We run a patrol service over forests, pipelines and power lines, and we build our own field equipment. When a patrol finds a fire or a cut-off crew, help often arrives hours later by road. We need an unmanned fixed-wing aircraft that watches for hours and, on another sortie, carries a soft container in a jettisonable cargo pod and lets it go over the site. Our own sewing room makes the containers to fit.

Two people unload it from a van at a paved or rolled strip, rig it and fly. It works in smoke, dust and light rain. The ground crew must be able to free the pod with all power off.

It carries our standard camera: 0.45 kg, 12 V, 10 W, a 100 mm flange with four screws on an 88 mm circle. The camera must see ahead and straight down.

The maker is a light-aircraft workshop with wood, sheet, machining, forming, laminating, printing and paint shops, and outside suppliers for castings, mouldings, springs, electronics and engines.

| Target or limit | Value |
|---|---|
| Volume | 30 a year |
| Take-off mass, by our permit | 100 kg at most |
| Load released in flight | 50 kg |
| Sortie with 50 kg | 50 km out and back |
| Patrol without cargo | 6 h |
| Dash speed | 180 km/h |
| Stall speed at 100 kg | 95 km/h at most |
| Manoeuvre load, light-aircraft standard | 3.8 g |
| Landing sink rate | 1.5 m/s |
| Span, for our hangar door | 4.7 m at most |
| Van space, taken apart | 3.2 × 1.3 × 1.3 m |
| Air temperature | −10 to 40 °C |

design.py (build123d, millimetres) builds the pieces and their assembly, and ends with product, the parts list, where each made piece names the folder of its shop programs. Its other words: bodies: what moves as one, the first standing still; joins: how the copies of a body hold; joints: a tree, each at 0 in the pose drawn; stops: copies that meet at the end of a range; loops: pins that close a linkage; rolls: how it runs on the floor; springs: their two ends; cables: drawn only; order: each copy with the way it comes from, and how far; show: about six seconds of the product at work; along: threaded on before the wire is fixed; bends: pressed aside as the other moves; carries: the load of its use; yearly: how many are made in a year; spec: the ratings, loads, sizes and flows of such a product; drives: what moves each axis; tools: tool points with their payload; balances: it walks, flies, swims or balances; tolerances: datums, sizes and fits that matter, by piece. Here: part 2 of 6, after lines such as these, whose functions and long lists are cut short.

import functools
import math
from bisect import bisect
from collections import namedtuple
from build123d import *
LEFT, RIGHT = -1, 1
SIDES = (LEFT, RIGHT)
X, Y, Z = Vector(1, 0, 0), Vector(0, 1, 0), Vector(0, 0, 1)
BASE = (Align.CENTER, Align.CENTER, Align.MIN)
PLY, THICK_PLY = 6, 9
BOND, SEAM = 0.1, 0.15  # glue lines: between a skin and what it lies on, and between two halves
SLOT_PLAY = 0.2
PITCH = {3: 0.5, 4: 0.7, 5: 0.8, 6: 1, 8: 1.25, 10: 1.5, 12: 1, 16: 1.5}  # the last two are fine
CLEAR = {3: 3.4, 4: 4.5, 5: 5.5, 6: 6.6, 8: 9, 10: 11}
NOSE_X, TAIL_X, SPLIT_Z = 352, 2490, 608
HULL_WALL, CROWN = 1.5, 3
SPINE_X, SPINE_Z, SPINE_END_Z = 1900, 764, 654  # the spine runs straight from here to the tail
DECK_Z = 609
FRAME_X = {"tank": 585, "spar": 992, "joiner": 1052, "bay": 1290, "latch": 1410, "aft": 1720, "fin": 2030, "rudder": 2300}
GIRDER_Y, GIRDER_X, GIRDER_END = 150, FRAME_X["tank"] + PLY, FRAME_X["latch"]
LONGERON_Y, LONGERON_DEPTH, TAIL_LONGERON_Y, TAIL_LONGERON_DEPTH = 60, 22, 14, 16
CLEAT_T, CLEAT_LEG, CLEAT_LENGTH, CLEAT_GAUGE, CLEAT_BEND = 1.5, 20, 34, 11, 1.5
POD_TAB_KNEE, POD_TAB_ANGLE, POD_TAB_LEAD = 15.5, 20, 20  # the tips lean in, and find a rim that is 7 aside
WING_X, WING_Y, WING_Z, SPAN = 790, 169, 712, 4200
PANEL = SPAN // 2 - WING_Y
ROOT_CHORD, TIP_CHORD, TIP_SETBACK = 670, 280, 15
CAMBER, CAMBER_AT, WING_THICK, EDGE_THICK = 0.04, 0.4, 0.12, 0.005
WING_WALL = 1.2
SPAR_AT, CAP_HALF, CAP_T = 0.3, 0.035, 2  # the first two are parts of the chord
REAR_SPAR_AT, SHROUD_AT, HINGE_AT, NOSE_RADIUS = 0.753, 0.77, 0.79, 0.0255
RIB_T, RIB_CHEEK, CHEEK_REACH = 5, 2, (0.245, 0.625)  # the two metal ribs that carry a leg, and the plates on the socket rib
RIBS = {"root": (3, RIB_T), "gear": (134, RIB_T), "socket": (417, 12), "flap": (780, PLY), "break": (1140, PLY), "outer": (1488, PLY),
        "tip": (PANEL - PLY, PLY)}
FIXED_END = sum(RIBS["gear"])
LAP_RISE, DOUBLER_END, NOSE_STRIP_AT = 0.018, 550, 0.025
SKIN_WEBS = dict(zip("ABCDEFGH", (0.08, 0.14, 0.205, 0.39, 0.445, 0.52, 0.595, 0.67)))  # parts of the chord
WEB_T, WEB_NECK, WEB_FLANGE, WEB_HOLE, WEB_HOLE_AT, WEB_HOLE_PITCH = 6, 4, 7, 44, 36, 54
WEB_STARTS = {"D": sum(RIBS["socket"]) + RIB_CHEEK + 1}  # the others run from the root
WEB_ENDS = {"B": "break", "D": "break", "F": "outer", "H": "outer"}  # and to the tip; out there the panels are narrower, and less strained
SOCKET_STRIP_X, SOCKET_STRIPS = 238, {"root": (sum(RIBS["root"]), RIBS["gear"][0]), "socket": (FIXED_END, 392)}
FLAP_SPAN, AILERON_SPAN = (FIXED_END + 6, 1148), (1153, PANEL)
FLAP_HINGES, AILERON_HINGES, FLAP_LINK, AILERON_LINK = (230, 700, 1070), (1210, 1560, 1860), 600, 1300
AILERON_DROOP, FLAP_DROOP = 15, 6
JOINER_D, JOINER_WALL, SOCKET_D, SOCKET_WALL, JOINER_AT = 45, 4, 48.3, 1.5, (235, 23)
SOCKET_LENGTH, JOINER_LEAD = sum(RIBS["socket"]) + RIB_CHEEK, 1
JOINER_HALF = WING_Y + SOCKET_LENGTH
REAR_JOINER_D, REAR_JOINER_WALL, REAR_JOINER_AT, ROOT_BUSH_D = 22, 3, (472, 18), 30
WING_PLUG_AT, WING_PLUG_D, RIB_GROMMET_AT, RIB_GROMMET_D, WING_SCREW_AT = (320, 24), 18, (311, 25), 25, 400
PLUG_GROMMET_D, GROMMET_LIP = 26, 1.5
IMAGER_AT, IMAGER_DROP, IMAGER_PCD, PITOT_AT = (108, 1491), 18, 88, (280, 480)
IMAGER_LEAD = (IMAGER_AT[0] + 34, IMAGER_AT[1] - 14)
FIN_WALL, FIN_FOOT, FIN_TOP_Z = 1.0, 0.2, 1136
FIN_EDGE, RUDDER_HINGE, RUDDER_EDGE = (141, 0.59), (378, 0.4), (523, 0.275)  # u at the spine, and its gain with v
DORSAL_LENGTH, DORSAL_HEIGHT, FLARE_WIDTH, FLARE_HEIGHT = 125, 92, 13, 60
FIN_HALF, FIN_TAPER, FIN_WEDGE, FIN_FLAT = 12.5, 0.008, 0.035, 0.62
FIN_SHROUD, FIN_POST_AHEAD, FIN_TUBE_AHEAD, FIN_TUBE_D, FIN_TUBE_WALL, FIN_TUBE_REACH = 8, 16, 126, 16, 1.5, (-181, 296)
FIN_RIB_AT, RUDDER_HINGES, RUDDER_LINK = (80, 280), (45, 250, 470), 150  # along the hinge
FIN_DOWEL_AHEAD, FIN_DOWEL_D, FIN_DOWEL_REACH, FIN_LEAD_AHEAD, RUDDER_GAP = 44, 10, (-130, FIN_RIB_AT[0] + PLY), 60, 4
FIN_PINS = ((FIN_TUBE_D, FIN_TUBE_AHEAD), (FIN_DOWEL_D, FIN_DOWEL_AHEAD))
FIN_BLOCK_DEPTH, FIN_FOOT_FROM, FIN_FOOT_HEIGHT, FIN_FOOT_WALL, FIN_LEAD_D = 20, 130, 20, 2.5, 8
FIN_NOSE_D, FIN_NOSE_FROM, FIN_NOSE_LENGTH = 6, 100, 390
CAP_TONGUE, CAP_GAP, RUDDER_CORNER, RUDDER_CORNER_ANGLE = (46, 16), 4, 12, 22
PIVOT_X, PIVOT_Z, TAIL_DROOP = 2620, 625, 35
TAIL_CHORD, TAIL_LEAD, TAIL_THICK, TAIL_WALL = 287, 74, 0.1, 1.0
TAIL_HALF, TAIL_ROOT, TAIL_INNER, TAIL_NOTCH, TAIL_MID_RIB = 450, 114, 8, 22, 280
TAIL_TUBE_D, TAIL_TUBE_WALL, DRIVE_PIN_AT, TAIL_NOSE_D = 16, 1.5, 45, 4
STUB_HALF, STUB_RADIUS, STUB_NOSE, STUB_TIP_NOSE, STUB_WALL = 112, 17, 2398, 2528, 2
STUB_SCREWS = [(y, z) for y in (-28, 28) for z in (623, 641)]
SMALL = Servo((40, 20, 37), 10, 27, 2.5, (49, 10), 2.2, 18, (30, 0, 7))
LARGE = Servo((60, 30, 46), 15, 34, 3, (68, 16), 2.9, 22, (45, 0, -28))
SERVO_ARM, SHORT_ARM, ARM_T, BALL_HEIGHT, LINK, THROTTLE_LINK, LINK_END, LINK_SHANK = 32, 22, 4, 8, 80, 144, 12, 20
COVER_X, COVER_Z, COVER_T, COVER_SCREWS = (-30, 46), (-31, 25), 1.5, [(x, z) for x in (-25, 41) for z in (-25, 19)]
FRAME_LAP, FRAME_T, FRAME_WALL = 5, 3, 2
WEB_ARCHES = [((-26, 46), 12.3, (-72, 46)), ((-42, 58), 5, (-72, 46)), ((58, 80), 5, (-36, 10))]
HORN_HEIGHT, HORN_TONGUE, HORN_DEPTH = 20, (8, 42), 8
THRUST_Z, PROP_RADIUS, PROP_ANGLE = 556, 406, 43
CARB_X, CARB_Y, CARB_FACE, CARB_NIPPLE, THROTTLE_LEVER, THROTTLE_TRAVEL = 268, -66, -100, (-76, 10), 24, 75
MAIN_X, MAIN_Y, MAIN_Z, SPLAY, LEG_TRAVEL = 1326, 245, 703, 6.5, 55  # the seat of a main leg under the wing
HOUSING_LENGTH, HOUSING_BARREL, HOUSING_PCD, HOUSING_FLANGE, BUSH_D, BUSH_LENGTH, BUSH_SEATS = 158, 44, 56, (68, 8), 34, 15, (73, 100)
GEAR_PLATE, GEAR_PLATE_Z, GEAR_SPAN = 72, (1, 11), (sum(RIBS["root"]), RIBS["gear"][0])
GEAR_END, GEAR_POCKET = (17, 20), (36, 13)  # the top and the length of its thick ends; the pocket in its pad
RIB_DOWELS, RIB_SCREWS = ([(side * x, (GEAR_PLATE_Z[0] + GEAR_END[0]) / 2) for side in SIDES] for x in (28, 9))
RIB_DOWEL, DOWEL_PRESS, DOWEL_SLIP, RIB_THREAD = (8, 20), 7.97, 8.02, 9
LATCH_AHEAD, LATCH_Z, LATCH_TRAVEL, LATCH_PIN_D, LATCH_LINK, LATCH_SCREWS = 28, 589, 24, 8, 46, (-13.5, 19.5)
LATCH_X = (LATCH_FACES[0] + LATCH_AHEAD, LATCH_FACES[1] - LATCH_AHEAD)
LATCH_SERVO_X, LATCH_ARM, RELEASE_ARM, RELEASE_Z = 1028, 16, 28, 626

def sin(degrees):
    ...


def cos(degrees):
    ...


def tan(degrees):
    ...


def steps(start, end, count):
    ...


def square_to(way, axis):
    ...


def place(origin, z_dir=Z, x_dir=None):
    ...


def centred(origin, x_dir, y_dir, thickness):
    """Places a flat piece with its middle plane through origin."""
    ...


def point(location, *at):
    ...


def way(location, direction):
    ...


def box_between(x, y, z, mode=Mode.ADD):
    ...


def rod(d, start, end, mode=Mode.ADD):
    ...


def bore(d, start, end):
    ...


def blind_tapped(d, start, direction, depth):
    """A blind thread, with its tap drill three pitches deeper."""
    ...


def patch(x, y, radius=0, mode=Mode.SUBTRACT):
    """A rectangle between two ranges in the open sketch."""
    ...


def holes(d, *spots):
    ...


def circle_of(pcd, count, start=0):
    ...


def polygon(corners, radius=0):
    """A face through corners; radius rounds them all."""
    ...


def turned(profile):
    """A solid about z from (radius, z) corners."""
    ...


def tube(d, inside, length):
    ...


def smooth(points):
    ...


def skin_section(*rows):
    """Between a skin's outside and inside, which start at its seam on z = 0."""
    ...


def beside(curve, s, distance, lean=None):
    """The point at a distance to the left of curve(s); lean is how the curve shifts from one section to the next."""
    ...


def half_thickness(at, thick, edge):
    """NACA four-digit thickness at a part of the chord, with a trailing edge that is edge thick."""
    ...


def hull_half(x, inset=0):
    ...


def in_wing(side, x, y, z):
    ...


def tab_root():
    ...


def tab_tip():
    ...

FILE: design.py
def make_pod_tab():
    """Reaches below the rim; its bent tip leads the pod in."""
    knee = Axis((0, -POD_TAB_KNEE, -CLEAT_BEND), X)
    with BuildPart() as piece:
        extrude(tab_root(), CLEAT_T)
        revolve(piece.faces().sort_by(Axis.Y)[0], knee, POD_TAB_ANGLE)
        extrude((Pos(0, -POD_TAB_KNEE) * tab_tip()).rotate(knee, POD_TAB_ANGLE), CLEAT_T)
    return piece.part


def make_centre_socket():
    return tube(SOCKET_D, SOCKET_D - 2 * SOCKET_WALL, 2 * WING_Y - 1)


def joiner_tube(d, wall, half, lead):
    """Precision-drawn tube, with a lead-in at each end."""
    with BuildPart(mode=Mode.PRIVATE) as piece:
        Cylinder(d / 2, 2 * half)
        chamfer(piece.edges().filter_by(GeomType.CIRCLE), lead)
        Hole(d / 2 - wall)
    return piece.part


def make_joiner():
    with BuildPart() as piece:
        add(joiner_tube(JOINER_D, JOINER_WALL, JOINER_HALF, JOINER_LEAD))
        for side in SIDES:
            bore(4, *[(x, 0, side * (WING_Y + WING_SCREW_AT)) for x in (0, JOINER_D)])
    return piece.part


def make_rear_joiner():
    """Runs through the fuselage and the metal ribs of both wings, and takes the landing loads."""
    return joiner_tube(REAR_JOINER_D, REAR_JOINER_WALL, WING_Y + FIXED_END, JOINER_LEAD / 2)


def make_root_bush():
    """Takes the rear joiner through girder and shell."""
    length, hole = WING_Y - GIRDER_Y, (REAR_JOINER_D + 0.2) / 2
    return turned([(hole, 0), (ROOT_BUSH_D / 2, 0), (ROOT_BUSH_D / 2, length - 0.5), (ROOT_BUSH_D / 2 - 0.5, length), (hole + 0.8, length),
                   (hole, length - 0.8)])


# ---------------------------------------------------------------- wing

def chord(y):
    return ROOT_CHORD + (TIP_CHORD - ROOT_CHORD) * y / PANEL


def chord_x(at, y):
    return TIP_SETBACK * y / PANEL + at * chord(y)


def web_skew(at):
    return (chord_x(at, 0) - chord_x(at, PANEL)) / PANEL


def ordinate(at, up):
    """The height of the upper (1) or lower (-1) face, or of the mean line (0), in parts of the chord."""
    reach = CAMBER_AT if at < CAMBER_AT else 1 - CAMBER_AT
    return CAMBER * (1 - ((at - CAMBER_AT) / reach) ** 2) + up * half_thickness(at, WING_THICK, EDGE_THICK)


def wing_face(y, up, inset, end=1.0, count=26):
    """(x, z) along one face of the section at y, inset from the outside."""
    curve = lambda s: (chord_x(s * s, y), up * ordinate(s * s, up) * chord(y))
    return [(x, up * z) for x, z in (beside(curve, s, -inset) for s in steps(0, math.sqrt(end), count))]


def skin_inside(x, y, up):
    return ordinate((x - chord_x(0, y)) / chord(y), up) * chord(y) - up * WING_WALL


def skin_openings(side):
    """The cut-outs of a lower skin, seen from above: centre, size, corner radius and angle."""
    found = [((MAIN_X - WING_X, side * (MAIN_Y - WING_Y)), (GEAR_PLATE + 3, GEAR_PLATE + 3), 4, 0)]
    for name in ("flap", "aileron"):
        servo = LINKS[f"{HAND[side]} {name}"].servo
        centre, along = point(servo, sum(COVER_X) / 2, -SMALL.case[1] / 2, sum(COVER_Z) / 2) - in_wing(side, 0, 0, 0), way(servo, X)
        found.append(((centre.X, centre.Y), (COVER_X[1] - COVER_X[0] + 1, COVER_Z[1] - COVER_Z[0] + 1), 5,
                      math.degrees(math.atan2(along.Y, along.X))))
    return found


def skin_holes(side):
    return [(12, (JOINER_AT[0], side * WING_SCREW_AT))] + [(10, PITOT_AT), (10, IMAGER_LEAD)] * (side == RIGHT)


def skin_trim(side):
    """The trimmed edge: behind it lie flap and aileron."""
    return [(chord_x(1, FIXED_END) + 2, side * FIXED_END), (chord_x(SHROUD_AT, FIXED_END), side * FIXED_END),
            (chord_x(SHROUD_AT, PANEL + 10), side * (PANEL + 10))]


SKIN_CORNER = 4


def wing_skin(side, up):
    sections = [skin_section(*([(x, side * y, z) for x, z in wing_face(y, up, inset)] for inset in (0, WING_WALL))) for y in (0, PANEL)]
    trim = skin_trim(side)
    with BuildPart() as piece:
        add(Solid.make_loft(sections, ruled=True))
        with BuildSketch() as waste:
            add(polygon([*trim, (trim[0][0], trim[2][1])]))
            fillet(waste.vertices().sort_by_distance(trim[1])[0], SKIN_CORNER)
            if up < 0:
                for centre, size, radius, angle in skin_openings(side):
                    with Locations(Location(centre, angle)):
                        RectangleRounded(*size, radius)
                for d, centre in skin_holes(side):
                    with Locations(centre):
                        Circle(d / 2)
        extrude(amount=100, both=True, mode=Mode.SUBTRACT)
    return piece.part


def make_left_upper_skin():
    return wing_skin(LEFT, 1)


def make_left_lower_skin():
    return wing_skin(LEFT, -1)


def make_right_upper_skin():
    return wing_skin(RIGHT, 1)


def make_right_lower_skin():
    return wing_skin(RIGHT, -1)


# Spars and ribs
SPAR_SPAN = (sum(RIBS["root"]), RIBS["tip"][0])
SPAR_SKEW, REAR_SKEW = web_skew(SPAR_AT), web_skew(REAR_SPAR_AT)
RIB_WINDOWS = {"root": [(0.06, 0.26), (0.53, 0.63)], "gear": [(0.06, 0.25), (0.54, 0.65)], "socket": [(0.08, 0.22), (0.475, 0.575)],
               "flap": [(0.08, 0.23), (0.36, 0.55), (0.58, 0.7)], "break": [(0.08, 0.23), (0.36, 0.57)],
               "outer": [(0.08, 0.23), (0.39, 0.57)], "tip": []}


def wing_section(y):
    """The room inside the skins."""
    upper, lower = (wing_face(y, up, WING_WALL + BOND, 0.96) for up in (1, -1))
    return Wire([smooth(lower), Edge.make_line(lower[-1], upper[-1]), smooth(upper[::-1])])


def cap_level(y, up, depth=0.0):
    """The outer face of a spar cap, or depth further in."""
    return up * (min(up * ordinate(SPAR_AT + end * CAP_HALF, up) for end in SIDES) * chord(y) - WING_WALL - BOND - depth)


def lap_level(y):
    """Where web and rib are halved together: the web keeps two thirds of its depth."""
    return (ordinate(SPAR_AT, 0) + LAP_RISE) * chord(y)


def rib_faces(name):
    y, thickness = RIBS[name]
    cheek = RIB_CHEEK * (name == "socket")
    return y - cheek, y + thickness + cheek


def web_edge(x, y, up):
    """Where a foam web that stands at x meets a skin."""
    return up * (min(up * skin_inside(x + face * WEB_T / 2, y, up) for face in SIDES) - 1.5 * BOND)


def web_span(letter):
    return WEB_STARTS.get(letter, SPAR_SPAN[0]), RIBS[WEB_ENDS.get(letter, "tip")][0]


def web_lap(at, y):
    """Where a foam web and a rib are halved together: the rib gives up only a shallow notch in its upper edge."""
    return web_edge(chord_x(at, y), y, 1) - WEB_NECK


def web_notches(y, outer):
    for letter, at in SKIN_WEBS.items():
        if web_span(letter)[0] < y < web_span(letter)[1]:
            half = (WEB_T * math.hypot(1, web_skew(at)) + SLOT_PLAY) / 2
            patch((chord_x(at, outer) - half, chord_x(at, y) + half), (web_lap(at, outer) - 1.5, 100), 1.5)


def rib_outline(name):
    y, outer = rib_faces(name)
    ends = {"root": chord_x(0.95, outer), "gear": chord_x(0.95, outer), "tip": chord_x(REAR_SPAR_AT, outer)}
    end = ends.get(name, chord_x(REAR_SPAR_AT, outer) - PLY * math.hypot(1, REAR_SKEW) - 0.05)
    margin = 10 + chord(y) / 200 + 5 * (name == "socket")
    with BuildSketch(mode=Mode.PRIVATE) as outline:
        add(Face(wing_section(outer)))
        patch((end, 2 * ROOT_CHORD), (-100, 100))
        if name not in ("root", "tip"):
            patch((-10, chord_x(NOSE_STRIP_AT, outer) + BOND), (-100, 100))
            for up in (1, -1):
                seat = up * min(up * cap_level(at, up, CAP_T + 0.1) for at in (y, outer))
                patch((chord_x(SPAR_AT - CAP_HALF, outer) - 0.3, chord_x(SPAR_AT + CAP_HALF, y) + 0.3), (seat, up * 100))
        if name != "tip":
            half_slot = (PLY * (3 if SPAR_SPAN[0] < y < DOUBLER_END else 1) + SLOT_PLAY) / 2
            patch((chord_x(SPAR_AT, outer) - half_slot, chord_x(SPAR_AT, y) + half_slot), (-100, lap_level(y)))
        web_notches(y, outer)
        for front, back in RIB_WINDOWS[name]:
            add(polygon([(chord_x(at, y), ordinate(at, up) * chord(y) - up * margin)
                         for at, up in ((front, -1), (back, -1), (back, 1), (front, 1))], 4), mode=Mode.SUBTRACT)
        if y < SOCKET_LENGTH:
            holes(SOCKET_D + SLOT_PLAY, JOINER_AT)
        if y < FIXED_END:
            holes(REAR_JOINER_D + SLOT_PLAY, REAR_JOINER_AT)
            for d, spots in ((CLEAR[5], RIB_SCREWS), (DOWEL_SLIP, RIB_DOWELS)):
                holes(d, *[(MAIN_X - WING_X + x, z) for x, z in spots])
        if name == "root":
            holes(PLUG_GROMMET_D, WING_PLUG_AT)
        if name == "gear":
            holes(RIB_GROMMET_D, RIB_GROMMET_AT)
    return outline.sketch


def rib(name):
    with BuildPart() as piece:
        extrude(rib_outline(name), RIBS[name][1], dir=Z)
    return piece.part


def make_rib_cheek():
    """Bonded to each side of the socket rib: the pair takes 3.7 kN from the joiner's tip to the spar at 3.8 g."""
    with BuildPart() as piece:
        with BuildSketch():
            add(rib_outline("socket"))
            patch([chord_x(at, RIBS["socket"][0]) for at in CHEEK_REACH], (-100, 100), mode=Mode.INTERSECT)
        extrude(amount=RIB_CHEEK, dir=Z)
    return piece.part


def make_root_rib():
    return rib("root")


def make_gear_rib():
    return rib("gear")


def make_socket_rib():
    return rib("socket")


def make_flap_rib():
    return rib("flap")


def make_break_rib():
    return rib("break")


def make_outer_rib():
    return rib("outer")


def make_tip_rib():
    return rib("tip")


def rib_place(side, name):
    y, thickness = RIBS[name]
    return centred(in_wing(side, 0, y + thickness / 2, 0), X, Z, thickness)


def web(start, end, width, lightened=()):
    """One ply of a web that is so wide in all, slotted for the ribs that it crosses."""
    stretch, play = math.hypot(1, SPAR_SKEW), (width * SPAR_SKEW + SLOT_PLAY) / 2
    ends = (start + play, end - play)
    with BuildPart() as piece:
        with BuildSketch():
            add(polygon([(y * stretch, cap_level(y, up, CAP_T + 0.05)) for y, up in ((ends[0], -1), (ends[1], -1), (ends[1], 1), (ends[0], 1))]))
            for y, outer in map(rib_faces, RIBS):
                if start <= y < end:
                    patch((y * stretch - play, outer * stretch + play), (lap_level(y), 100))
            for y in lightened:
                holes(round(chord(y) * 0.04), (y * stretch, ordinate(SPAR_AT, 0) * chord(y)))
        extrude(amount=PLY)
    return piece.part


def make_spar_web():
    bays = [y for y, _ in RIBS.values() if y >= RIBS["socket"][0]]
    return web(RIBS["root"][0], SPAR_SPAN[1], PLY, [y for start, end in zip(bays, bays[1:]) for y in steps(start, end, 5)[1:-1] if y > DOUBLER_END + 20])


def make_web_doubler():
    """One each side of the web, where the spar hands its bending over to the joiner."""
    return web(SPAR_SPAN[0], DOUBLER_END, 3 * PLY)


def web_place(side, at=SPAR_AT, thickness=PLY):
    return centred(in_wing(side, chord_x(at, 0), 0, 0), (-web_skew(at), side, 0), Z, thickness)


def web_arches(at):
    """The ends and the top of the arches in which a foam web passes a servo's frame or lead, in either wing."""
    for name, y in (("flap", FLAP_LINK), ("aileron", AILERON_LINK)):
        servo = LINKS[f"right {name}"].servo
        x = point(servo.inverse(), in_wing(RIGHT, chord_x(at, y), y, web_edge(chord_x(at, y), y, -1))).X
        for span, back, ends in WEB_ARCHES:
            if span[0] < x < span[1]:
                top = max(point(servo, x + dx, back, z).Z for dx in (-WEB_T, WEB_T) for z in ends) - WING_Z + 1
                yield [y + end for end in ends], top
                break


def web_holes(letter):
    """Place and diameter of the holes that lighten a foam web, and let air and leads through."""
    at, (start, end) = SKIN_WEBS[letter], web_span(letter)
    faces, arches = [rib_faces(name) for name in RIBS], [ends for ends, _ in web_arches(at)]
    for (_, inner), (outer, _) in zip(faces, faces[1:]):
        for y in range(inner + WEB_HOLE_AT, outer - WEB_HOLE_AT + 1, WEB_HOLE_PITCH):
            low, high = (web_edge(chord_x(at, y), y, up) for up in (-1, 1))
            d = min(math.floor(high - low) - 2 * WEB_FLANGE, WEB_HOLE)
            if start < y < end and d >= 2 * WEB_T and not any(near - WEB_HOLE_AT < y < far + WEB_HOLE_AT for near, far in arches):
                yield y, (low + high) / 2, d


def skin_web(letter):
    """Slotted from below for the ribs."""
    at, skew, (start, end) = SKIN_WEBS[letter], web_skew(SKIN_WEBS[letter]), web_span(letter)
    stretch, play = math.hypot(1, skew), (WEB_T * skew + SLOT_PLAY) / 2
    with BuildPart() as piece:
        with BuildSketch():
            add(polygon([(y * stretch, web_edge(chord_x(at, y), y, up)) for y, up in ((start + play, -1), (end - play, -1), (end - play, 1), (start + play, 1))]))
            for y, outer in map(rib_faces, RIBS):
                if start < y < end:
                    patch((y * stretch - play, outer * stretch + play), (-100, web_lap(at, outer)))
            for ends, top in web_arches(at):
                if ends[0] < end:
                    patch([y * stretch for y in ends], (-100, top), 2)
            for y, z, d in web_holes(letter):
                holes(d, (y * stretch, z))
        extrude(amount=WEB_T)
    return piece.part


def make_skin_web_a():
    return skin_web("A")


def make_skin_web_b():
    return skin_web("B")


def make_skin_web_c():
    return skin_web("C")


def make_skin_web_d():
    return skin_web("D")


def make_skin_web_e():
    return skin_web("E")


def make_skin_web_f():
    return skin_web("F")


def make_skin_web_g():
    return skin_web("G")


def make_skin_web_h():
    return skin_web("H")


def socket_strip(bay, up):
    """Foam between the wing's socket and a skin."""
    (start, end), seat = SOCKET_STRIPS[bay], JOINER_AT[1] + up * (SOCKET_D / 2 + BOND / 2)
    with BuildPart() as piece:
        extrude(polygon([(start + BOND, seat), (end - BOND, seat), *[(y, web_edge(SOCKET_STRIP_X, y, up)) for y in (end - BOND, start + BOND)]]), WEB_T)
    return piece.part


def make_lower_root_strip():
    return socket_strip("root", -1)


def make_upper_root_strip():
    return socket_strip("root", 1)


def make_lower_socket_strip():
    return socket_strip("socket", -1)


def make_upper_socket_strip():
    return socket_strip("socket", 1)


def strip_place(side):
    return centred(in_wing(side, SOCKET_STRIP_X, 0, 0), Y * side, Z, WEB_T)


def make_spar_cap():
    ends = (SPAR_SPAN[0] + 2, SPAR_SPAN[1] - 1)
    with BuildPart() as piece:
        extrude(polygon([(y * math.hypot(1, SPAR_SKEW), edge * CAP_HALF * chord(y))
                         for y, edge in ((ends[0], -1), (ends[1], -1), (ends[1], 1), (ends[0], 1))]), CAP_T)
    return piece.part

def cap_place(side, up):
    root, tip = (in_wing(side, chord_x(SPAR_AT, y), y, cap_level(y, up, CAP_T / 2)) for y in (0, PANEL))
    return centred(root, tip - root, Z.cross(tip - root), CAP_T)


NOSE_STRIP_SPAN = (SPAR_SPAN[0] + 0.5, SPAR_SPAN[1] - 0.5)


def nose_strip_place(side):
    """In the wing's frame: the strip's back is its z = 0, and x runs outward."""
    root, tip = (Vector(chord_x(NOSE_STRIP_AT, y), side * y, 0) for y in NOSE_STRIP_SPAN)
    return place(root, square_to(-X, (tip - root).normalized()), tip - root)


def nose_strip(side):
    """Backs the seam of the leading edge, so that both skins are bonded to it."""
    sections = [Plane.XZ.offset(-side * y) * wing_section(y) for y in NOSE_STRIP_SPAN]
    with BuildPart() as piece:
        add(nose_strip_place(side).inverse() * Solid.make_loft(sections, ruled=True))
        split(bisect_by=Plane.XY)
    return piece.part


def make_left_nose_strip():
    return nose_strip(LEFT)


def make_right_nose_strip():
    return nose_strip(RIGHT)


def rear_spar_place(side):
    along = Vector(-REAR_SKEW, side, 0).normalized()
    return centred(in_wing(side, chord_x(REAR_SPAR_AT, 0), 0, 0) - square_to(X, along) * PLY / 2, along, Z, PLY)


def make_rear_spar():
    stretch, ends = math.hypot(1, REAR_SKEW), (FIXED_END + 0.9, SPAR_SPAN[1] - 0.05)
    to_spar = rear_spar_place(RIGHT).inverse()
    with BuildPart() as piece:
        with BuildSketch():
            add(polygon([(y * stretch, ordinate(REAR_SPAR_AT, up) * chord(y) - up * (WING_WALL + BOND))
                         for y, up in ((ends[0], -1), (ends[1], -1), (ends[1], 1), (ends[0], 1))]))
            for name in ("right flap", "right aileron"):
                shanks = [Axis(point(to_spar * leaf, 0, 0, 0), way(to_spar * leaf, X)) for leaf in fixed_leaves(name)]
                holes(HINGE_SHANK + 0.2, *[tuple(shank.intersect(Plane.XY.offset(PLY / 2)))[:2] for shank in shanks])
        extrude(amount=PLY)
    return piece.part


def make_wing_socket():
    with BuildPart() as piece:
        add(tube(SOCKET_D, SOCKET_D - 2 * SOCKET_WALL, SOCKET_LENGTH))
        bore(CLEAR[4], *[(x, 0, WING_SCREW_AT) for x in (0, SOCKET_D)])
    return piece.part


def across_wing(side, at, y):
    """On a line along the span: z outward, x down."""
    return place(in_wing(side, at[0], y, at[1]), Y * side, -Z)


def leg_seat(side):
    """A main leg's frame: z up the leg, x outward."""
    return place((MAIN_X, side * MAIN_Y, MAIN_Z), (0, -side * sin(SPLAY), cos(SPLAY)), Y * side)


def gear_plate_place(side):
    return place(in_wing(side, MAIN_X - WING_X, 0, 0), Z, X * side)


GEAR_SEAT = gear_plate_place(RIGHT).inverse() * leg_seat(RIGHT)
GEAR_THREAD = 12


def make_gear_plate():
    """Dowelled and screwed between the two metal ribs; its pad is cut to the leg's splay."""
    half, pad = GEAR_PLATE / 2, MAIN_Y - WING_Y
    seat = [(pad + end * half, MAIN_Z - WING_Z + end * half * tan(SPLAY)) for end in SIDES]
    (low, high), (inner, outer) = GEAR_PLATE_Z, GEAR_SPAN
    with BuildPart() as piece:
        extrude(Plane.YZ * polygon([(inner, high), (inner, low), (seat[0][0], low), *seat, (seat[1][0], low), (outer, low), (outer, high)]), half,
                both=True)
        for face, out in zip(GEAR_SPAN, SIDES):
            box_between((-half, half), (face, face - out * GEAR_END[1]), (high, GEAR_END[0]))
            for x, z in RIB_SCREWS:
                blind_tapped(5, (x, face, z), Y * -out, RIB_THREAD)
            for x, z in RIB_DOWELS:
                bore(DOWEL_PRESS, (x, face, z), (x, face - out * (RIB_DOWEL[1] - RIB_T), z))
                bore(DOWEL_PRESS - 0.17, (x, face, z), (x, face - out * (RIB_DOWEL[1] - RIB_T + 1), z))
        bore(GEAR_POCKET[0], (0, pad, high), (0, pad, high - GEAR_POCKET[1]))
        for x, y in circle_of(HOUSING_PCD, 4, 45):
            bore(5, point(GEAR_SEAT, x, y, -1), point(GEAR_SEAT, x, y, GEAR_THREAD))
            bore(5 - PITCH[5], point(GEAR_SEAT, x, y, 0), point(GEAR_SEAT, x, y, 30))
    return piece.part


IMAGER = place(in_wing(RIGHT, *IMAGER_AT, -IMAGER_DROP))


def make_imager_mount():
    """A pad that follows the wing's underside."""
    reach = IMAGER_PCD / 2 + 6
    wing = [Wire([smooth(line := [(x, y, z) for x, z in wing_face(y, -1, -BOND)]),
                  *Wire.make_polygon([line[-1], (line[-1][0], y, 50), (line[0][0], y, 50), line[0]], close=False).edges()])
                  for y in (IMAGER_AT[1] - 60, IMAGER_AT[1] + 60)]
    with BuildPart() as piece:
        Cylinder(reach, IMAGER_DROP, align=BASE)
        add(Pos(-IMAGER_AT[0], -IMAGER_AT[1], IMAGER_DROP) * Solid.make_loft(wing, ruled=True), mode=Mode.SUBTRACT)
        with Locations(*circle_of(IMAGER_PCD, 4, 45)):
            Cylinder(1.1, 40, mode=Mode.SUBTRACT)
        with Locations((IMAGER_LEAD[0] - IMAGER_AT[0], IMAGER_LEAD[1] - IMAGER_AT[1])):
            Cylinder(5, 40, mode=Mode.SUBTRACT)
    return piece.part


# ---------------------------------------------------------------- fin

SPINE_SLOPE = math.degrees(math.atan((SPINE_Z - SPINE_END_Z) / (TAIL_X - SPINE_X)))
HINGE_LEAN = math.degrees(math.atan(RUDDER_HINGE[1]))
RUDDER_SWEEP = SPINE_SLOPE + HINGE_LEAN
FIN = place((SPINE_X, 0, SPINE_Z), -Y, (cos(SPINE_SLOPE), 0, -sin(SPINE_SLOPE)))
HINGE_IN_FIN = Pos(RUDDER_HINGE[0], 0) * Rot(0, 0, -HINGE_LEAN)
ALONG_HINGE = FIN * HINGE_IN_FIN
FIN_POST = ALONG_HINGE * place((-FIN_POST_AHEAD, 0, 0), -X, Y)
FIN_STATIONS = (steps(FIN_FOOT, DORSAL_HEIGHT, 12), (DORSAL_HEIGHT, 490))  # the flared foot, and the straight blade


def fin_pin_at(ahead, z):
    foot = point(ALONG_HINGE, -ahead, 0, 0)
    return Vector(foot.X + (z - foot.Z) * tan(RUDDER_SWEEP), 0, z)


def on_line(line, v):
    return line[0] + line[1] * v


def fin_top(u):
    return (FIN_TOP_Z - SPINE_Z + u * sin(SPINE_SLOPE)) / cos(SPINE_SLOPE)


def fin_chord(v):
    """From the hinge to the inside of the leading edge, which sweeps into the spine."""
    return on_line(RUDDER_HINGE, v) - on_line(FIN_EDGE, v) + DORSAL_LENGTH * max(1 - v / DORSAL_HEIGHT, 0) ** 3


def fin_inside(u, v):
    """Half the fin's inside width: flat flanks, an elliptic nose, and a flare at the foot."""
    ahead, length = on_line(RUDDER_HINGE, v) - u, fin_chord(v)
    flare = FLARE_WIDTH * max(1 - v / FLARE_HEIGHT, 0) ** 2 * (0.15 + ahead / length)
    nose = max(ahead / length - FIN_FLAT, 0) / (1 - FIN_FLAT)
    return (FIN_HALF - FIN_TAPER * v + FIN_WEDGE * ahead + flare) * math.sqrt(max(1 - nose ** 2, 0))


def fin_face(v, outset, end=0):
    """(u, w) from the leading edge to end behind the hinge."""
    def curve(s, v=v):
        ahead = FIN_FLAT + (1 - FIN_FLAT) * cos(180 * s) if s < 0.5 else FIN_FLAT - (2 * s - 1) * (FIN_FLAT + end / fin_chord(v))
        u = on_line(RUDDER_HINGE, v) - ahead * fin_chord(v)
        return u, fin_inside(u, v) if s else 0
    return [beside(curve, s, outset, [b - a for a, b in zip(curve(s, v - 0.5), curve(s, v + 0.5))]) for s in steps(0, 1, 24)]


def fin_trim():
    """The trimmed edges, up the rudder's gap and forward along the tip."""
    gap = (RUDDER_HINGE[0] - FIN_SHROUD, RUDDER_HINGE[1])
    v = fin_top(gap[0]) / (1 - gap[1] * tan(SPINE_SLOPE))
    return [(on_line(gap, -10), -10), (on_line(gap, v), v), (380, fin_top(380))]


def fin_skin(hand):
    section = lambda v: skin_section(*([(u, v, hand * w) for u, w in fin_face(v, outset)] for outset in (FIN_WALL, 0)))
    trim = fin_trim()
    with BuildPart() as piece:
        add([Solid.make_loft([section(v) for v in stations]) for stations in FIN_STATIONS])
        with BuildSketch():
            add(polygon([*trim, (trim[2][0], 520), (700, 520), (700, trim[0][1])]))
            if hand < 0:
                centre, size, radius, angle = fin_opening()
                with Locations(Location(centre, angle)):
                    RectangleRounded(*size, radius)
        extrude(amount=50, both=True, mode=Mode.SUBTRACT)
    return piece.part


def fin_opening():
    centre = point(FIN.inverse() * LINKS["rudder"].servo, sum(COVER_X) / 2, -SMALL.case[1] / 2, sum(COVER_Z) / 2)
    return (centre.X, centre.Y), (COVER_X[1] - COVER_X[0] + 1, COVER_Z[1] - COVER_Z[0] + 1), 5, -HINGE_LEAN


def make_left_fin_skin():
    return fin_skin(1)


def make_right_fin_skin():
    return fin_skin(-1)


def fin_room(ahead, along):
    """Half the inside width at a place that is measured from the hinge."""
    spot = point(HINGE_IN_FIN, -ahead, along, 0)
    return fin_inside(spot.X, spot.Y)


def symmetric(points):
    """A face with this outline above y = 0, from nose to tail, and the same below."""
    below = [(x, -y) for x, y in points]
    edges = [smooth(below), Edge.make_line(below[-1], points[-1]), smooth(points[::-1])]
    return Face(Wire([*edges, Edge.make_line(points[0], below[0])] if points[0][1] > 0 else edges))


def fin_rib(along):
    """Square to the hinge"""
    room = lambda ahead: min(fin_room(ahead, along + face) for face in (0, PLY)) - BOND
    nose = next(ahead for ahead in range(250, 0, -1) if room(ahead) > FIN_NOSE_D + 3)
    with BuildPart() as piece:
        with BuildSketch():
            add(symmetric([(-ahead, room(ahead)) for ahead in (nose - (nose - FIN_POST_AHEAD - PLY) * s ** 2 for s in steps(0, 1, 14))]))
            for d, ahead in FIN_PINS:
                holes(d + SLOT_PLAY, (-ahead, 0))
            holes(10, (-FIN_LEAD_AHEAD, 0))
            with Locations((-92, 0)):
                SlotOverall(38, 12, mode=Mode.SUBTRACT)
        extrude(amount=PLY)
    return piece.part


def make_lower_fin_rib():
    return fin_rib(FIN_RIB_AT[0])


def make_upper_fin_rib():
    return fin_rib(FIN_RIB_AT[1])


def make_fin_post():
    ends = (-4, 504)
    half = [(along, FIN_HALF - FIN_TAPER * point(HINGE_IN_FIN, -FIN_POST_AHEAD, along, 0).Y + FIN_WEDGE * FIN_POST_AHEAD - BOND) for along in ends]
    with BuildPart() as piece:
        with BuildSketch():
            add(polygon([*half, *[(along, -w) for along, w in half[::-1]]]))
            holes(HINGE_SHANK + 0.2, *[(along, 0) for along in RUDDER_HINGES])
        extrude(amount=PLY)
    return piece.part


def make_fin_tube():
    return tube(FIN_TUBE_D, FIN_TUBE_D - 2 * FIN_TUBE_WALL, FIN_TUBE_REACH[1] - FIN_TUBE_REACH[0])


def make_fin_dowel():
    """Keeps the fin from turning on its tube."""
    return tube(FIN_DOWEL_D, 0, FIN_DOWEL_REACH[1] - FIN_DOWEL_REACH[0])


FIN_ROOT_HOLES = [*((d + SLOT_PLAY, ahead) for d, ahead in FIN_PINS), (FIN_LEAD_D, FIN_LEAD_AHEAD)]
FIN_BLOCK_ENDS = [(x - SPINE_X) / cos(SPINE_SLOPE) for x in (FRAME_X["fin"] + PLY + BOND, FRAME_X["rudder"] - BOND)]  # along the spine


def bore_fin_root():
    for d, ahead in FIN_ROOT_HOLES:
        bore(d, *[point(HINGE_IN_FIN, -ahead, along, 0) for along in (-130, 40)])


def fin_block_section():
    """(v, w): its top is ridged to the roof."""
    half, ridge = TAIL_LONGERON_Y - BOND, -HULL_WALL - BOND
    eaves = ridge - half * tan(CROWN) * cos(SPINE_SLOPE)
    return [(ridge, 0), (eaves, half), (ridge - FIN_BLOCK_DEPTH, half), (ridge - FIN_BLOCK_DEPTH, -half), (eaves, -half)]


def make_fin_block():
    """Fills the roof between the tail longerons from frame to frame. It backs the seam, and takes the fin's 830 N from tube and dowel at 2.5 MPa."""
    with BuildPart() as piece:
        extrude(Plane.YZ * polygon(fin_block_section()), 2 * FIN_BLOCK_ENDS[1], dir=X)
        for u, keep in zip(FIN_BLOCK_ENDS, (Keep.TOP, Keep.BOTTOM)):
            split(bisect_by=Plane((u, 0, 0), z_dir=(cos(SPINE_SLOPE), sin(SPINE_SLOPE), 0)), keep=keep)
        bore_fin_root()
    return piece.part


def fin_foot_body(inset, levels):
    """The room inside the flare of the skins, ahead of the post."""
    def section(v):
        back = on_line(RUDDER_HINGE, v) - (FIN_POST_AHEAD + PLY) / cos(HINGE_LEAN) - BOND - inset
        return Pos(0, v) * Rot(90, 0, 0) * symmetric([(u, fin_inside(u, v) - 2 * BOND - inset) for u in steps(FIN_FOOT_FROM + inset, back, 16)]).outer_wire()
    return Solid.make_loft([section(v) for v in levels])


def make_fin_foot():
    """A tray that sits astride the spine: both skins and the post are bonded to its rim, and its floor to both shells."""
    levels, reach = steps(-3, FIN_FOOT_HEIGHT, 5), 2 * RUDDER_HINGE[0]
    roof = lambda v: Plane.YZ * polygon([(v, 0), (v - 50 * tan(CROWN) * cos(SPINE_SLOPE), 50), (-20, 0), (v - 50 * tan(CROWN) * cos(SPINE_SLOPE), -50)])
    with BuildPart(mode=Mode.PRIVATE) as hollow:
        add(fin_foot_body(FIN_FOOT_WALL, [*levels, FIN_FOOT_HEIGHT + 5]))
        extrude(roof(BOND + FIN_FOOT_WALL), reach, dir=X, mode=Mode.SUBTRACT)
        for d, ahead in FIN_PINS:
            bore(d + 3 * FIN_FOOT_WALL, *[point(HINGE_IN_FIN, -ahead, along, 0) for along in (-130, 40)])
    with BuildPart() as piece:
        add(fin_foot_body(0, levels))
        extrude(roof(2 * BOND), reach, dir=X, mode=Mode.SUBTRACT)
        add(hollow.part, mode=Mode.SUBTRACT)
        bore_fin_root()
    return piece.part


def fin_nose_place():
    along = Vector(FIN_EDGE[1], 1, 0).normalized()
    return FIN * place(Vector(on_line(FIN_EDGE, FIN_NOSE_FROM), FIN_NOSE_FROM, 0) + square_to(X, along) * (FIN_NOSE_D / 2 + BOND), along)


def make_fin_nose_rod():
    """Backs the seam of the leading edge."""
    return tube(FIN_NOSE_D, 0, FIN_NOSE_LENGTH)


def make_fin_cap():
    """Its tongue reaches over the rudder's hinge."""
    end = fin_trim()[1][0] - 5
    start = on_line(FIN_EDGE, fin_top(FIN_EDGE[0]) / (1 - FIN_EDGE[1] * tan(SPINE_SLOPE)))
    spots = [start + (end - start) * s ** 2 for s in steps(0, 1, 14)]
    outline = [(point(FIN, u, fin_top(u), 0).X - SPINE_X - 2 * (1 - s) ** 4, (fin_inside(u, fin_top(u)) + FIN_WALL + 0.2) * (s > 0))
               for u, s in zip(spots, steps(0, 1, 14))]
    with BuildPart() as piece:
        extrude(symmetric(outline), COVER_T, dir=Z)
        with BuildSketch():
            with Locations((outline[-1][0], 0)):
                SlotOverall(2 * CAP_TONGUE[0], CAP_TONGUE[1])
        extrude(amount=COVER_T)
    return piece.part


# ---------------------------------------------------------------- flaps, ailerons and rudder

Surface = namedtuple("Surface", "radius chord length skew hinges link hand hinge angle")
HAND = {LEFT: "left", RIGHT: "right"}
SURFACE_EDGE, HINGE_SHANK, HINGE_REACH, HINGE_NOTCH, HORN_SLOT = 2, 5, (-38, 28), (10, 6), 4.2
HINGE_BLOCK = (30, 12, 16)


def wing_surface(side, span, hinges, link, angle):
    ends = [in_wing(side, chord_x(HINGE_AT, y), y, ordinate(HINGE_AT, 0) * chord(y)) for y in span]
    run, edge = ends[1] - ends[0], in_wing(side, chord_x(1, span[0]), span[0], 0)
    stretch, skew = run.length / (span[1] - span[0]), run.X / abs(run.Y)
    return Surface([NOSE_RADIUS * chord(y) for y in span], [(1 - HINGE_AT) * chord(y) * 0.985 for y in span], run.length, (skew, skew),
                   [(y - span[0]) * stretch for y in hinges], (link - span[0]) * stretch, side, place(ends[0], run, edge - ends[0]), side * angle)


def rudder_surface():
    foot = RUDDER_GAP / cos(HINGE_LEAN)
    start = point(ALONG_HINGE, 0, foot, 0)
    length = (FIN_TOP_Z - CAP_GAP - start.Z) / cos(RUDDER_SWEEP)
    low, high = (point(HINGE_IN_FIN.inverse(), on_line(RUDDER_EDGE, v), v, 0) for v in (0, 500))
    ends = (foot, foot + length)
    return Surface([FIN_HALF + FIN_WALL - 0.3 - FIN_TAPER * y * cos(HINGE_LEAN) for y in ends],
                   [low.X + (high.X - low.X) * (y - low.Y) / (high.Y - low.Y) for y in ends], length,
                   (RUDDER_HINGE[1], tan(RUDDER_SWEEP)), [y - foot for y in RUDDER_HINGES], RUDDER_LINK - foot, 1,
                   place(start, way(ALONG_HINGE, Y), way(ALONG_HINGE, X)), 0)


SURFACES = {f"{HAND[side]} {name}": wing_surface(side, *sizes) for side in SIDES
            for name, sizes in (("flap", (FLAP_SPAN, FLAP_HINGES, FLAP_LINK, FLAP_DROOP)),
                                ("aileron", (AILERON_SPAN, AILERON_HINGES, AILERON_LINK, AILERON_DROOP)))}
SURFACES["rudder"] = rudder_surface()


def surface_sizes(surface, y):
    """Nose radius and chord at y, and the angle at which the sloping face leaves the nose."""
    radius, length = (a + (b - a) * y / surface.length for a, b in (surface.radius, surface.chord))
    drop = radius - SURFACE_EDGE
    return radius, length, math.degrees(math.acos(radius / math.hypot(length, drop)) - math.atan2(drop, length))


def own_hinge(surface):
    """The hinge's frame in the piece: z along the hinge, x to the trailing edge."""
    return place((0, 0, surface.radius[0]), (0, surface.hand * surface.length, surface.radius[1] - surface.radius[0]),
                 (surface.chord[0], 0, SURFACE_EDGE / 2 - surface.radius[0]))


def surface_plan(name, front, back):
    """The corners of the two ends: the inner one from front to back(0), and the outer one from back(1) to front."""
    surface = SURFACES[name]
    corner = lambda x, end: (x, end * surface.length + surface.skew[end] * x)
    heel = corner(RUDDER_CORNER, 0)
    cut_off = [(front, heel[1] + (heel[0] - front) * tan(RUDDER_CORNER_ANGLE)), heel] if name == "rudder" else [corner(front, 0)]
    return [(x, surface.hand * y) for x, y in (*cut_off, corner(back(0), 0), corner(back(1), 1), corner(front, 1))]


def control_surface(name):
    surface = SURFACES[name]
    hand, sections = surface.hand, []
    for y in (-40, surface.length + 80):
        radius, length, angle = surface_sizes(surface, y)
        heel, tail, edge, crest, nose = (Vector(x, hand * y, z) for x, z in ((0, 0), (length, 0), (length, SURFACE_EDGE),
                (radius * cos(angle), radius * (1 + sin(angle))), (-radius, radius)))
        sections.append(Wire([*Wire.make_polygon([heel, tail, edge, crest], close=False).edges(), Edge.make_three_point_arc(crest, nose, heel)]))
    with BuildPart() as piece:
        add(Solid.make_loft(sections, ruled=True))
        extrude(polygon(surface_plan(name, -30, lambda end: 170)), 50, both=True, mode=Mode.INTERSECT)
        with BuildSketch():
            for y in surface.hinges:
                patch((-30, HINGE_NOTCH[1]), (hand * y - HINGE_NOTCH[0] / 2, hand * y + HINGE_NOTCH[0] / 2), 4.5, Mode.ADD)
        extrude(amount=50, mode=Mode.SUBTRACT)
        with BuildSketch():
            with Locations((sum(HORN_TONGUE) / 2, hand * surface.link)):
                SlotOverall(HORN_TONGUE[1] - HORN_TONGUE[0] + HORN_SLOT + SLOT_PLAY, HORN_SLOT)
        extrude(amount=HORN_DEPTH + SLOT_PLAY, mode=Mode.SUBTRACT)
        for y in surface.hinges:
            bore(HINGE_SHANK + 2 * BOND, point(own_hinge(surface), 0, 0, y), point(own_hinge(surface), HINGE_REACH[1] + 1, 0, y))
    return piece.part


def make_left_flap():
    return control_surface("left flap")


def make_right_flap():
    return control_surface("right flap")


def make_left_aileron():
    return control_surface("left aileron")


def make_right_aileron():
    return control_surface("right aileron")


def make_rudder():
    return control_surface("rudder")


def surface_place(name):
    surface = SURFACES[name]
    return surface.hinge * Rot(0, 0, surface.angle) * own_hinge(surface).inverse()


def fixed_leaves(name):
    surface = SURFACES[name]
    axis = way(surface.hinge, Z)
    aft = way(surface.hinge, X) if name == "rudder" else axis.cross(Z) * surface.hand
    return [place(point(surface.hinge, 0, 0, y), axis, aft) for y in surface.hinges]


def moving_leaves(name):
    surface = SURFACES[name]
    return [surface.hinge * Rot(0, 0, surface.angle) * Pos(0, 0, y) for y in surface.hinges]


def hinge_block_places(name):
    """On the front of the rear spar or the fin post, round the shank of each hinge."""
    spar = FIN_POST if name == "rudder" else rear_spar_place(SURFACES[name].hand)
    ahead = way(spar, Z) * math.copysign(1, -way(spar, Z).X)
    middle = Plane(point(spar, 0, 0, PLY / 2) + ahead * (PLY + HINGE_BLOCK[2]) / 2, z_dir=ahead)
    return [centred(Axis(leaf.position, way(leaf, X)).intersect(middle), way(spar, X), way(spar, Y), HINGE_BLOCK[2]) for leaf in fixed_leaves(name)]


def make_hinge_block():
    with BuildPart() as piece:
        Box(*HINGE_BLOCK, align=BASE)
        Hole(HINGE_SHANK / 2 + BOND)
    return piece.part


def horn_place(name):
    """A horn's frame: x aft, y out of the surface's flat face."""
    surface, lying = SURFACES[name], surface_place(name)
    axis = way(surface.hinge, Z)
    out = square_to(way(lying, -Z), axis)
    return centred(point(surface.hinge, 0, 0, surface.link) + out * (surface_sizes(surface, surface.link)[0] + 0.05),
                   square_to(way(lying, X), axis), out, ARM_T)


def make_horn():
    with BuildPart() as piece:
        with BuildSketch():
            add(polygon([(HORN_TONGUE[0], 0), (HORN_TONGUE[0], -HORN_DEPTH), (HORN_TONGUE[1], -HORN_DEPTH), (HORN_TONGUE[1], 3), (3, HORN_HEIGHT + 4),
                         (-4.4, HORN_HEIGHT - 2.3), (5, 0)]))
            with Locations((0, HORN_HEIGHT)):
                Circle(5)
            holes(3, (0, HORN_HEIGHT))
        extrude(amount=ARM_T)
    return piece.part


def make_hinge_fork():
    with BuildPart() as piece:
        Cylinder(3, 6.4)
        rod(HINGE_SHANK, (HINGE_REACH[0], 0, 0), (-1, 0, 0))
        Cylinder(3.6, 2.2, mode=Mode.SUBTRACT)
        Cylinder(1, 6.4)
    return piece.part


def make_hinge_eye():
    with BuildPart() as piece:
        Cylinder(3, 2.1)
        box_between((0, 5), (-1.8, 1.8), (-1.05, 1.05))
        rod(HINGE_SHANK, (4, 0, 0), (HINGE_REACH[1], 0, 0))
        Cylinder(1.03, 3, mode=Mode.SUBTRACT)
    return piece.part


# ---------------------------------------------------------------- stabilator

PIVOT = Vector(PIVOT_X, 0, PIVOT_Z)
TAIL = Pos(PIVOT) * Rot(0, TAIL_DROOP, 0)
TAIL_TUBE_HALF = TAIL_HALF - PLY
TAIL_NOTCH_RADIUS = 3.5
TAIL_NOSE_X = TAIL_WALL + BOND + TAIL_NOSE_D / 2 - TAIL_LEAD


def tail_face(inset, end=1.0):
    curve = lambda s: (s * s * TAIL_CHORD - TAIL_LEAD, half_thickness(s * s, TAIL_THICK, (2 * TAIL_WALL + SEAM) / TAIL_CHORD) * TAIL_CHORD)
    return [beside(curve, s, -inset) for s in steps(0, math.sqrt(end), 26)]


def tail_height(x):
    """Half the room inside the stabilator."""
    return half_thickness((x + TAIL_LEAD) / TAIL_CHORD, TAIL_THICK, (2 * TAIL_WALL + SEAM) / TAIL_CHORD) * TAIL_CHORD - TAIL_WALL - BOND


def tail_skin(hand):
    """The upper skin of one half, and the lower skin of the other."""
    with BuildPart() as piece:
        extrude(Face(skin_section(*([(x, hand * TAIL_INNER, z) for x, z in tail_face(inset)] for inset in (0, TAIL_WALL)))),
                TAIL_HALF - TAIL_INNER, dir=Y * hand)
        with BuildSketch():
            patch((-2 * TAIL_LEAD, TAIL_NOTCH), (-hand * TAIL_ROOT, hand * TAIL_ROOT), TAIL_NOTCH_RADIUS, Mode.ADD)
        extrude(amount=30, both=True, mode=Mode.SUBTRACT)
    return piece.part


def make_tail_skin_a():
    return tail_skin(RIGHT)


def make_tail_skin_b():
    return tail_skin(LEFT)


def tail_rib(*openings, start=-TAIL_LEAD):
    with BuildPart() as piece:
        with BuildSketch():
            add(symmetric(tail_face(TAIL_WALL + BOND, 0.95)))
            patch((-2 * TAIL_LEAD, start), (-30, 30))
            for d, x in openings:
                holes(d, (x, 0))
        extrude(amount=PLY)
    return piece.part


def make_tail_rib():
    return tail_rib((TAIL_TUBE_D + 0.2, 0), (13, -36), (14, 36), (12, 72), (9, 108), start=TAIL_NOSE_X + TAIL_NOSE_D / 2 + BOND)


def make_tail_tip_rib():
    return tail_rib((CLEAR[5], 0))


def make_tail_inner_rib():
    return tail_rib((6.1, DRIVE_PIN_AT), start=TAIL_NOTCH)


def make_tail_spar():
    """Closes the front of the part that lies behind the stub."""
    with BuildPart() as piece:
        Box(TAIL_ROOT - TAIL_INNER - PLY, 2 * tail_height(TAIL_NOTCH + PLY), PLY, align=BASE)
    return piece.part


def make_tail_nose_rod():
    """Backs the seam of the leading edge."""
    return tube(TAIL_NOSE_D, 0, TAIL_TUBE_HALF - TAIL_ROOT)


def make_tail_tube():
    return tube(TAIL_TUBE_D, TAIL_TUBE_D - 2 * TAIL_TUBE_WALL, 2 * TAIL_TUBE_HALF)


def make_tail_plug():
    radius = TAIL_TUBE_D / 2 - TAIL_TUBE_WALL - 0.05
    return turned([(2.5, 0), (radius - 0.5, 0), (radius, 0.5), (radius, 12), (2.5, 12)])


def lobes(a, radius_a, b, radius_b):
    """Two circles and the taper between them, in the open sketch."""
    heading = math.degrees(math.atan2(b[1] - a[1], b[0] - a[0]))
    flank = math.degrees(math.acos((radius_a - radius_b) / math.dist(a, b)))
    add(polygon([(c[0] + r * cos(heading + turn), c[1] + r * sin(heading + turn))
                 for c, r, turn in ((a, radius_a, flank), (b, radius_b, flank), (b, radius_b, -flank), (a, radius_a, -flank))]))
    for centre, radius in ((a, radius_a), (b, radius_b)):
        with Locations(centre):
            Circle(radius)


def make_tail_horn():
    with BuildPart() as piece:
        with BuildSketch():
            lobes((0, 0), 13, (0, -SERVO_ARM), 5)
            lobes((0, 0), 13, (DRIVE_PIN_AT, 0), 7)
            holes(TAIL_TUBE_D + 0.1, (0, 0))
            holes(3, (0, -SERVO_ARM))
            holes(5.97, (DRIVE_PIN_AT, 0))
        extrude(amount=ARM_T)
    return piece.part


def stub_body(inset=0):
    """The stub about the pivot, or the room inside its wall."""
    def section(y, nose, crest, heel):
        spots = ((nose[0] + 3 * inset, nose[1]), (crest[0], crest[1] - inset), (heel + inset, SPLIT_Z + inset))
        nose, crest, heel = (Vector(x - PIVOT_X, y, z - PIVOT_Z) for x, z in spots)
        low, back, high = (Y * y + out * (STUB_RADIUS - inset) for out in (-Z, X, Z))
        return Wire([Edge.make_line(heel, low), Edge.make_three_point_arc(low, back, high), Edge.make_line(high, crest),
                     Edge.make_bezier(crest, crest + (crest - high).normalized() * (crest.X - nose.X) / 2, nose + Z * (14 - inset), nose),
                     Edge.make_bezier(nose, nose - Z * (12 - inset), heel - X * 25, heel)])
    root = hull_half(TAIL_X)
    shapes = {root: ((STUB_NOSE, 631), (TAIL_X, SPINE_END_Z), 2450), STUB_HALF: ((STUB_TIP_NOSE, 626), (2590, 643), 2570)}
    recess = [(x - PIVOT_X + 2 * inset * (x == TAIL_X), side * (hull_half(x) + BOND + inset))
              for side, x in ((LEFT, STUB_NOSE - 10), (LEFT, TAIL_X), (RIGHT, TAIL_X), (RIGHT, STUB_NOSE - 10))]
    with BuildPart(mode=Mode.PRIVATE) as body:
        add(Solid.make_loft([section(y, *shapes[abs(y)]) for y in (-STUB_HALF, -root, root, STUB_HALF)], ruled=True))
        extrude(polygon(recess), 40, both=True, mode=Mode.SUBTRACT)
    return body.part


def make_tail_stub():
    """The fixed root of the tail: a shell with two webs, which holds the bushes and the servo."""
    face, root, servo = TAIL_X - PIVOT_X, hull_half(TAIL_X), Pos(-PIVOT) * LINKS["elevator"].servo
    with BuildPart(mode=Mode.PRIVATE) as room:
        add(stub_body(STUB_WALL))
        for side in SIDES:
            box_between((face, 30), (side * (root - 1), side * (root + 1.5)), (-40, 40), Mode.SUBTRACT)
            box_between((face, 30), (side * (STUB_HALF - 3), side * 2 * STUB_HALF), (-40, 40), Mode.SUBTRACT)
            bore(TAIL_TUBE_D + 9, (0, side * (STUB_HALF - 14), 0), (0, side * STUB_HALF, 0))
        for y, z in STUB_SCREWS:
            bore(11, (face, y, z - PIVOT_Z), (face + 12, y, z - PIVOT_Z))
        box_between((-24, 30), (-5.5, 5.5), (-30, 30), Mode.SUBTRACT)
        with Locations(servo):
            add(servo_cradle(), mode=Mode.SUBTRACT)
    with BuildPart() as piece:
        add(stub_body())
        add(room.part, mode=Mode.SUBTRACT)
        bore(TAIL_TUBE_D + 2, (0, -STUB_HALF, 0), (0, STUB_HALF, 0))
        box_between((-22, 30), (-3.5, 3.5), (-30, 30), Mode.SUBTRACT)
        box_between((face - 1, face + 18), (-16, -3), (-10, 12), Mode.SUBTRACT)  # cable way
        with Locations(servo):
            add(servo_room(), mode=Mode.SUBTRACT)
        for y, z in STUB_SCREWS:
            bore(5, (face - 1, y, z - PIVOT_Z), (face + 10, y, z - PIVOT_Z))
        for x, y in ((-125, -60), (-125, 60), (-105, 28)):  # the powder comes out here and through the bushes' seats
            bore(6, (x, y, -20), (x, y, -10))
    return piece.part


# ---------------------------------------------------------------- servos and links
# A servo's frame: z along its shaft from the underside of its tabs, x along its case

Link = namedtuple("Link", "servo size arm ends rod length axis")

def link(servo, pin, toward, length=LINK, radius=SERVO_ARM, size=SMALL):
    """Turns the servo's arm, from about toward, until a rod of this length reaches pin."""
    far = point(servo.inverse(), pin)
    reach = math.hypot(far.X, far.Y)
    swing = math.degrees(math.acos((radius ** 2 + reach ** 2 - length ** 2) / (2 * radius * reach)))
    arm = servo * Rot(0, 0, max((math.degrees(math.atan2(far.Y, far.X)) + turn * swing for turn in SIDES), key=lambda angle: cos(angle - toward)))
    axis, pins = way(servo, Z), [point(arm, radius, 0, size.top), point(servo, far.X, far.Y, size.top)]
    run = (pins[1] - pins[0]).normalized()
    ends = [place(at + axis * BALL_HEIGHT / 2, axis, run * sense) for at, sense in zip(pins, (1, -1))]
    return Link(servo, size, arm, ends, place(ends[0].position + run * LINK_END, -run), length, axis)


def sunk_link(name, inward, case_way, room):
    """The link of a surface whose servo lies in a frame on the inside of a skin; room(p) is how far p lies inside it."""
    surface = SURFACES[name]
    station, axis = point(surface.hinge, 0, 0, surface.link), way(surface.hinge, Z)
    inward = square_to(inward, axis)
    ahead = square_to(square_to(-X, axis), inward)
    slope = (room(station + ahead * 50) - room(station + ahead * 110)) / 60
    along = (ahead + inward * slope).normalized() * case_way
    shaft = along.cross(square_to(inward, along))
    servo = place(station + ahead * LINK - shaft * (SMALL.top - ARM_T / 2), shaft, along)
    least = min(room(point(servo, x, -SMALL.case[1] / 2, z)) for x in steps(COVER_X[0] - FRAME_LAP, COVER_X[1] + FRAME_LAP, 2)
                for z in (COVER_Z[0] - FRAME_LAP, COVER_Z[1] + FRAME_LAP))
    return link(servo * Pos(0, 0.1 - least, 0), point(horn_place(name), 0, HORN_HEIGHT, 0), -90)


def wing_room(spot):
    return spot.Z - WING_Z - skin_inside(spot.X - WING_X, abs(spot.Y) - WING_Y, -1)


def right_fin_room(spot):
    u, v, w = point(FIN.inverse(), spot)
    return w + fin_inside(u, v)


LATCHES = [Pos(x, 0, LATCH_Z) * Rot(0, 0, turn) for x, turn in zip(LATCH_X, (0, 180))]  # x is the way that a pin draws back
LATCH_SERVO = place((LATCH_SERVO_X, 0, DECK_Z), -Z, -Y)


def latch_link(latch, angle):
    """The two rods hang on opposite lobes of one arm."""
    pin, lobe = point(latch, LATCH_LINK, 0, 0), point(LATCH_SERVO * Rot(0, 0, angle), LATCH_ARM, 0, 0)
    return link(LATCH_SERVO, pin, angle, math.hypot(pin.X - lobe.X, pin.Y - lobe.Y), LATCH_ARM, LARGE)


THROTTLE = Pos(CARB_X, CARB_Y, THRUST_Z) * Rot(0, 0, THROTTLE_TRAVEL / 2 - 90)
LINKS = {name: sunk_link(name, Z, 1, wing_room) for name in SURFACES if name != "rudder"}
LINKS["rudder"] = sunk_link("rudder", -Y, -1, right_fin_room)
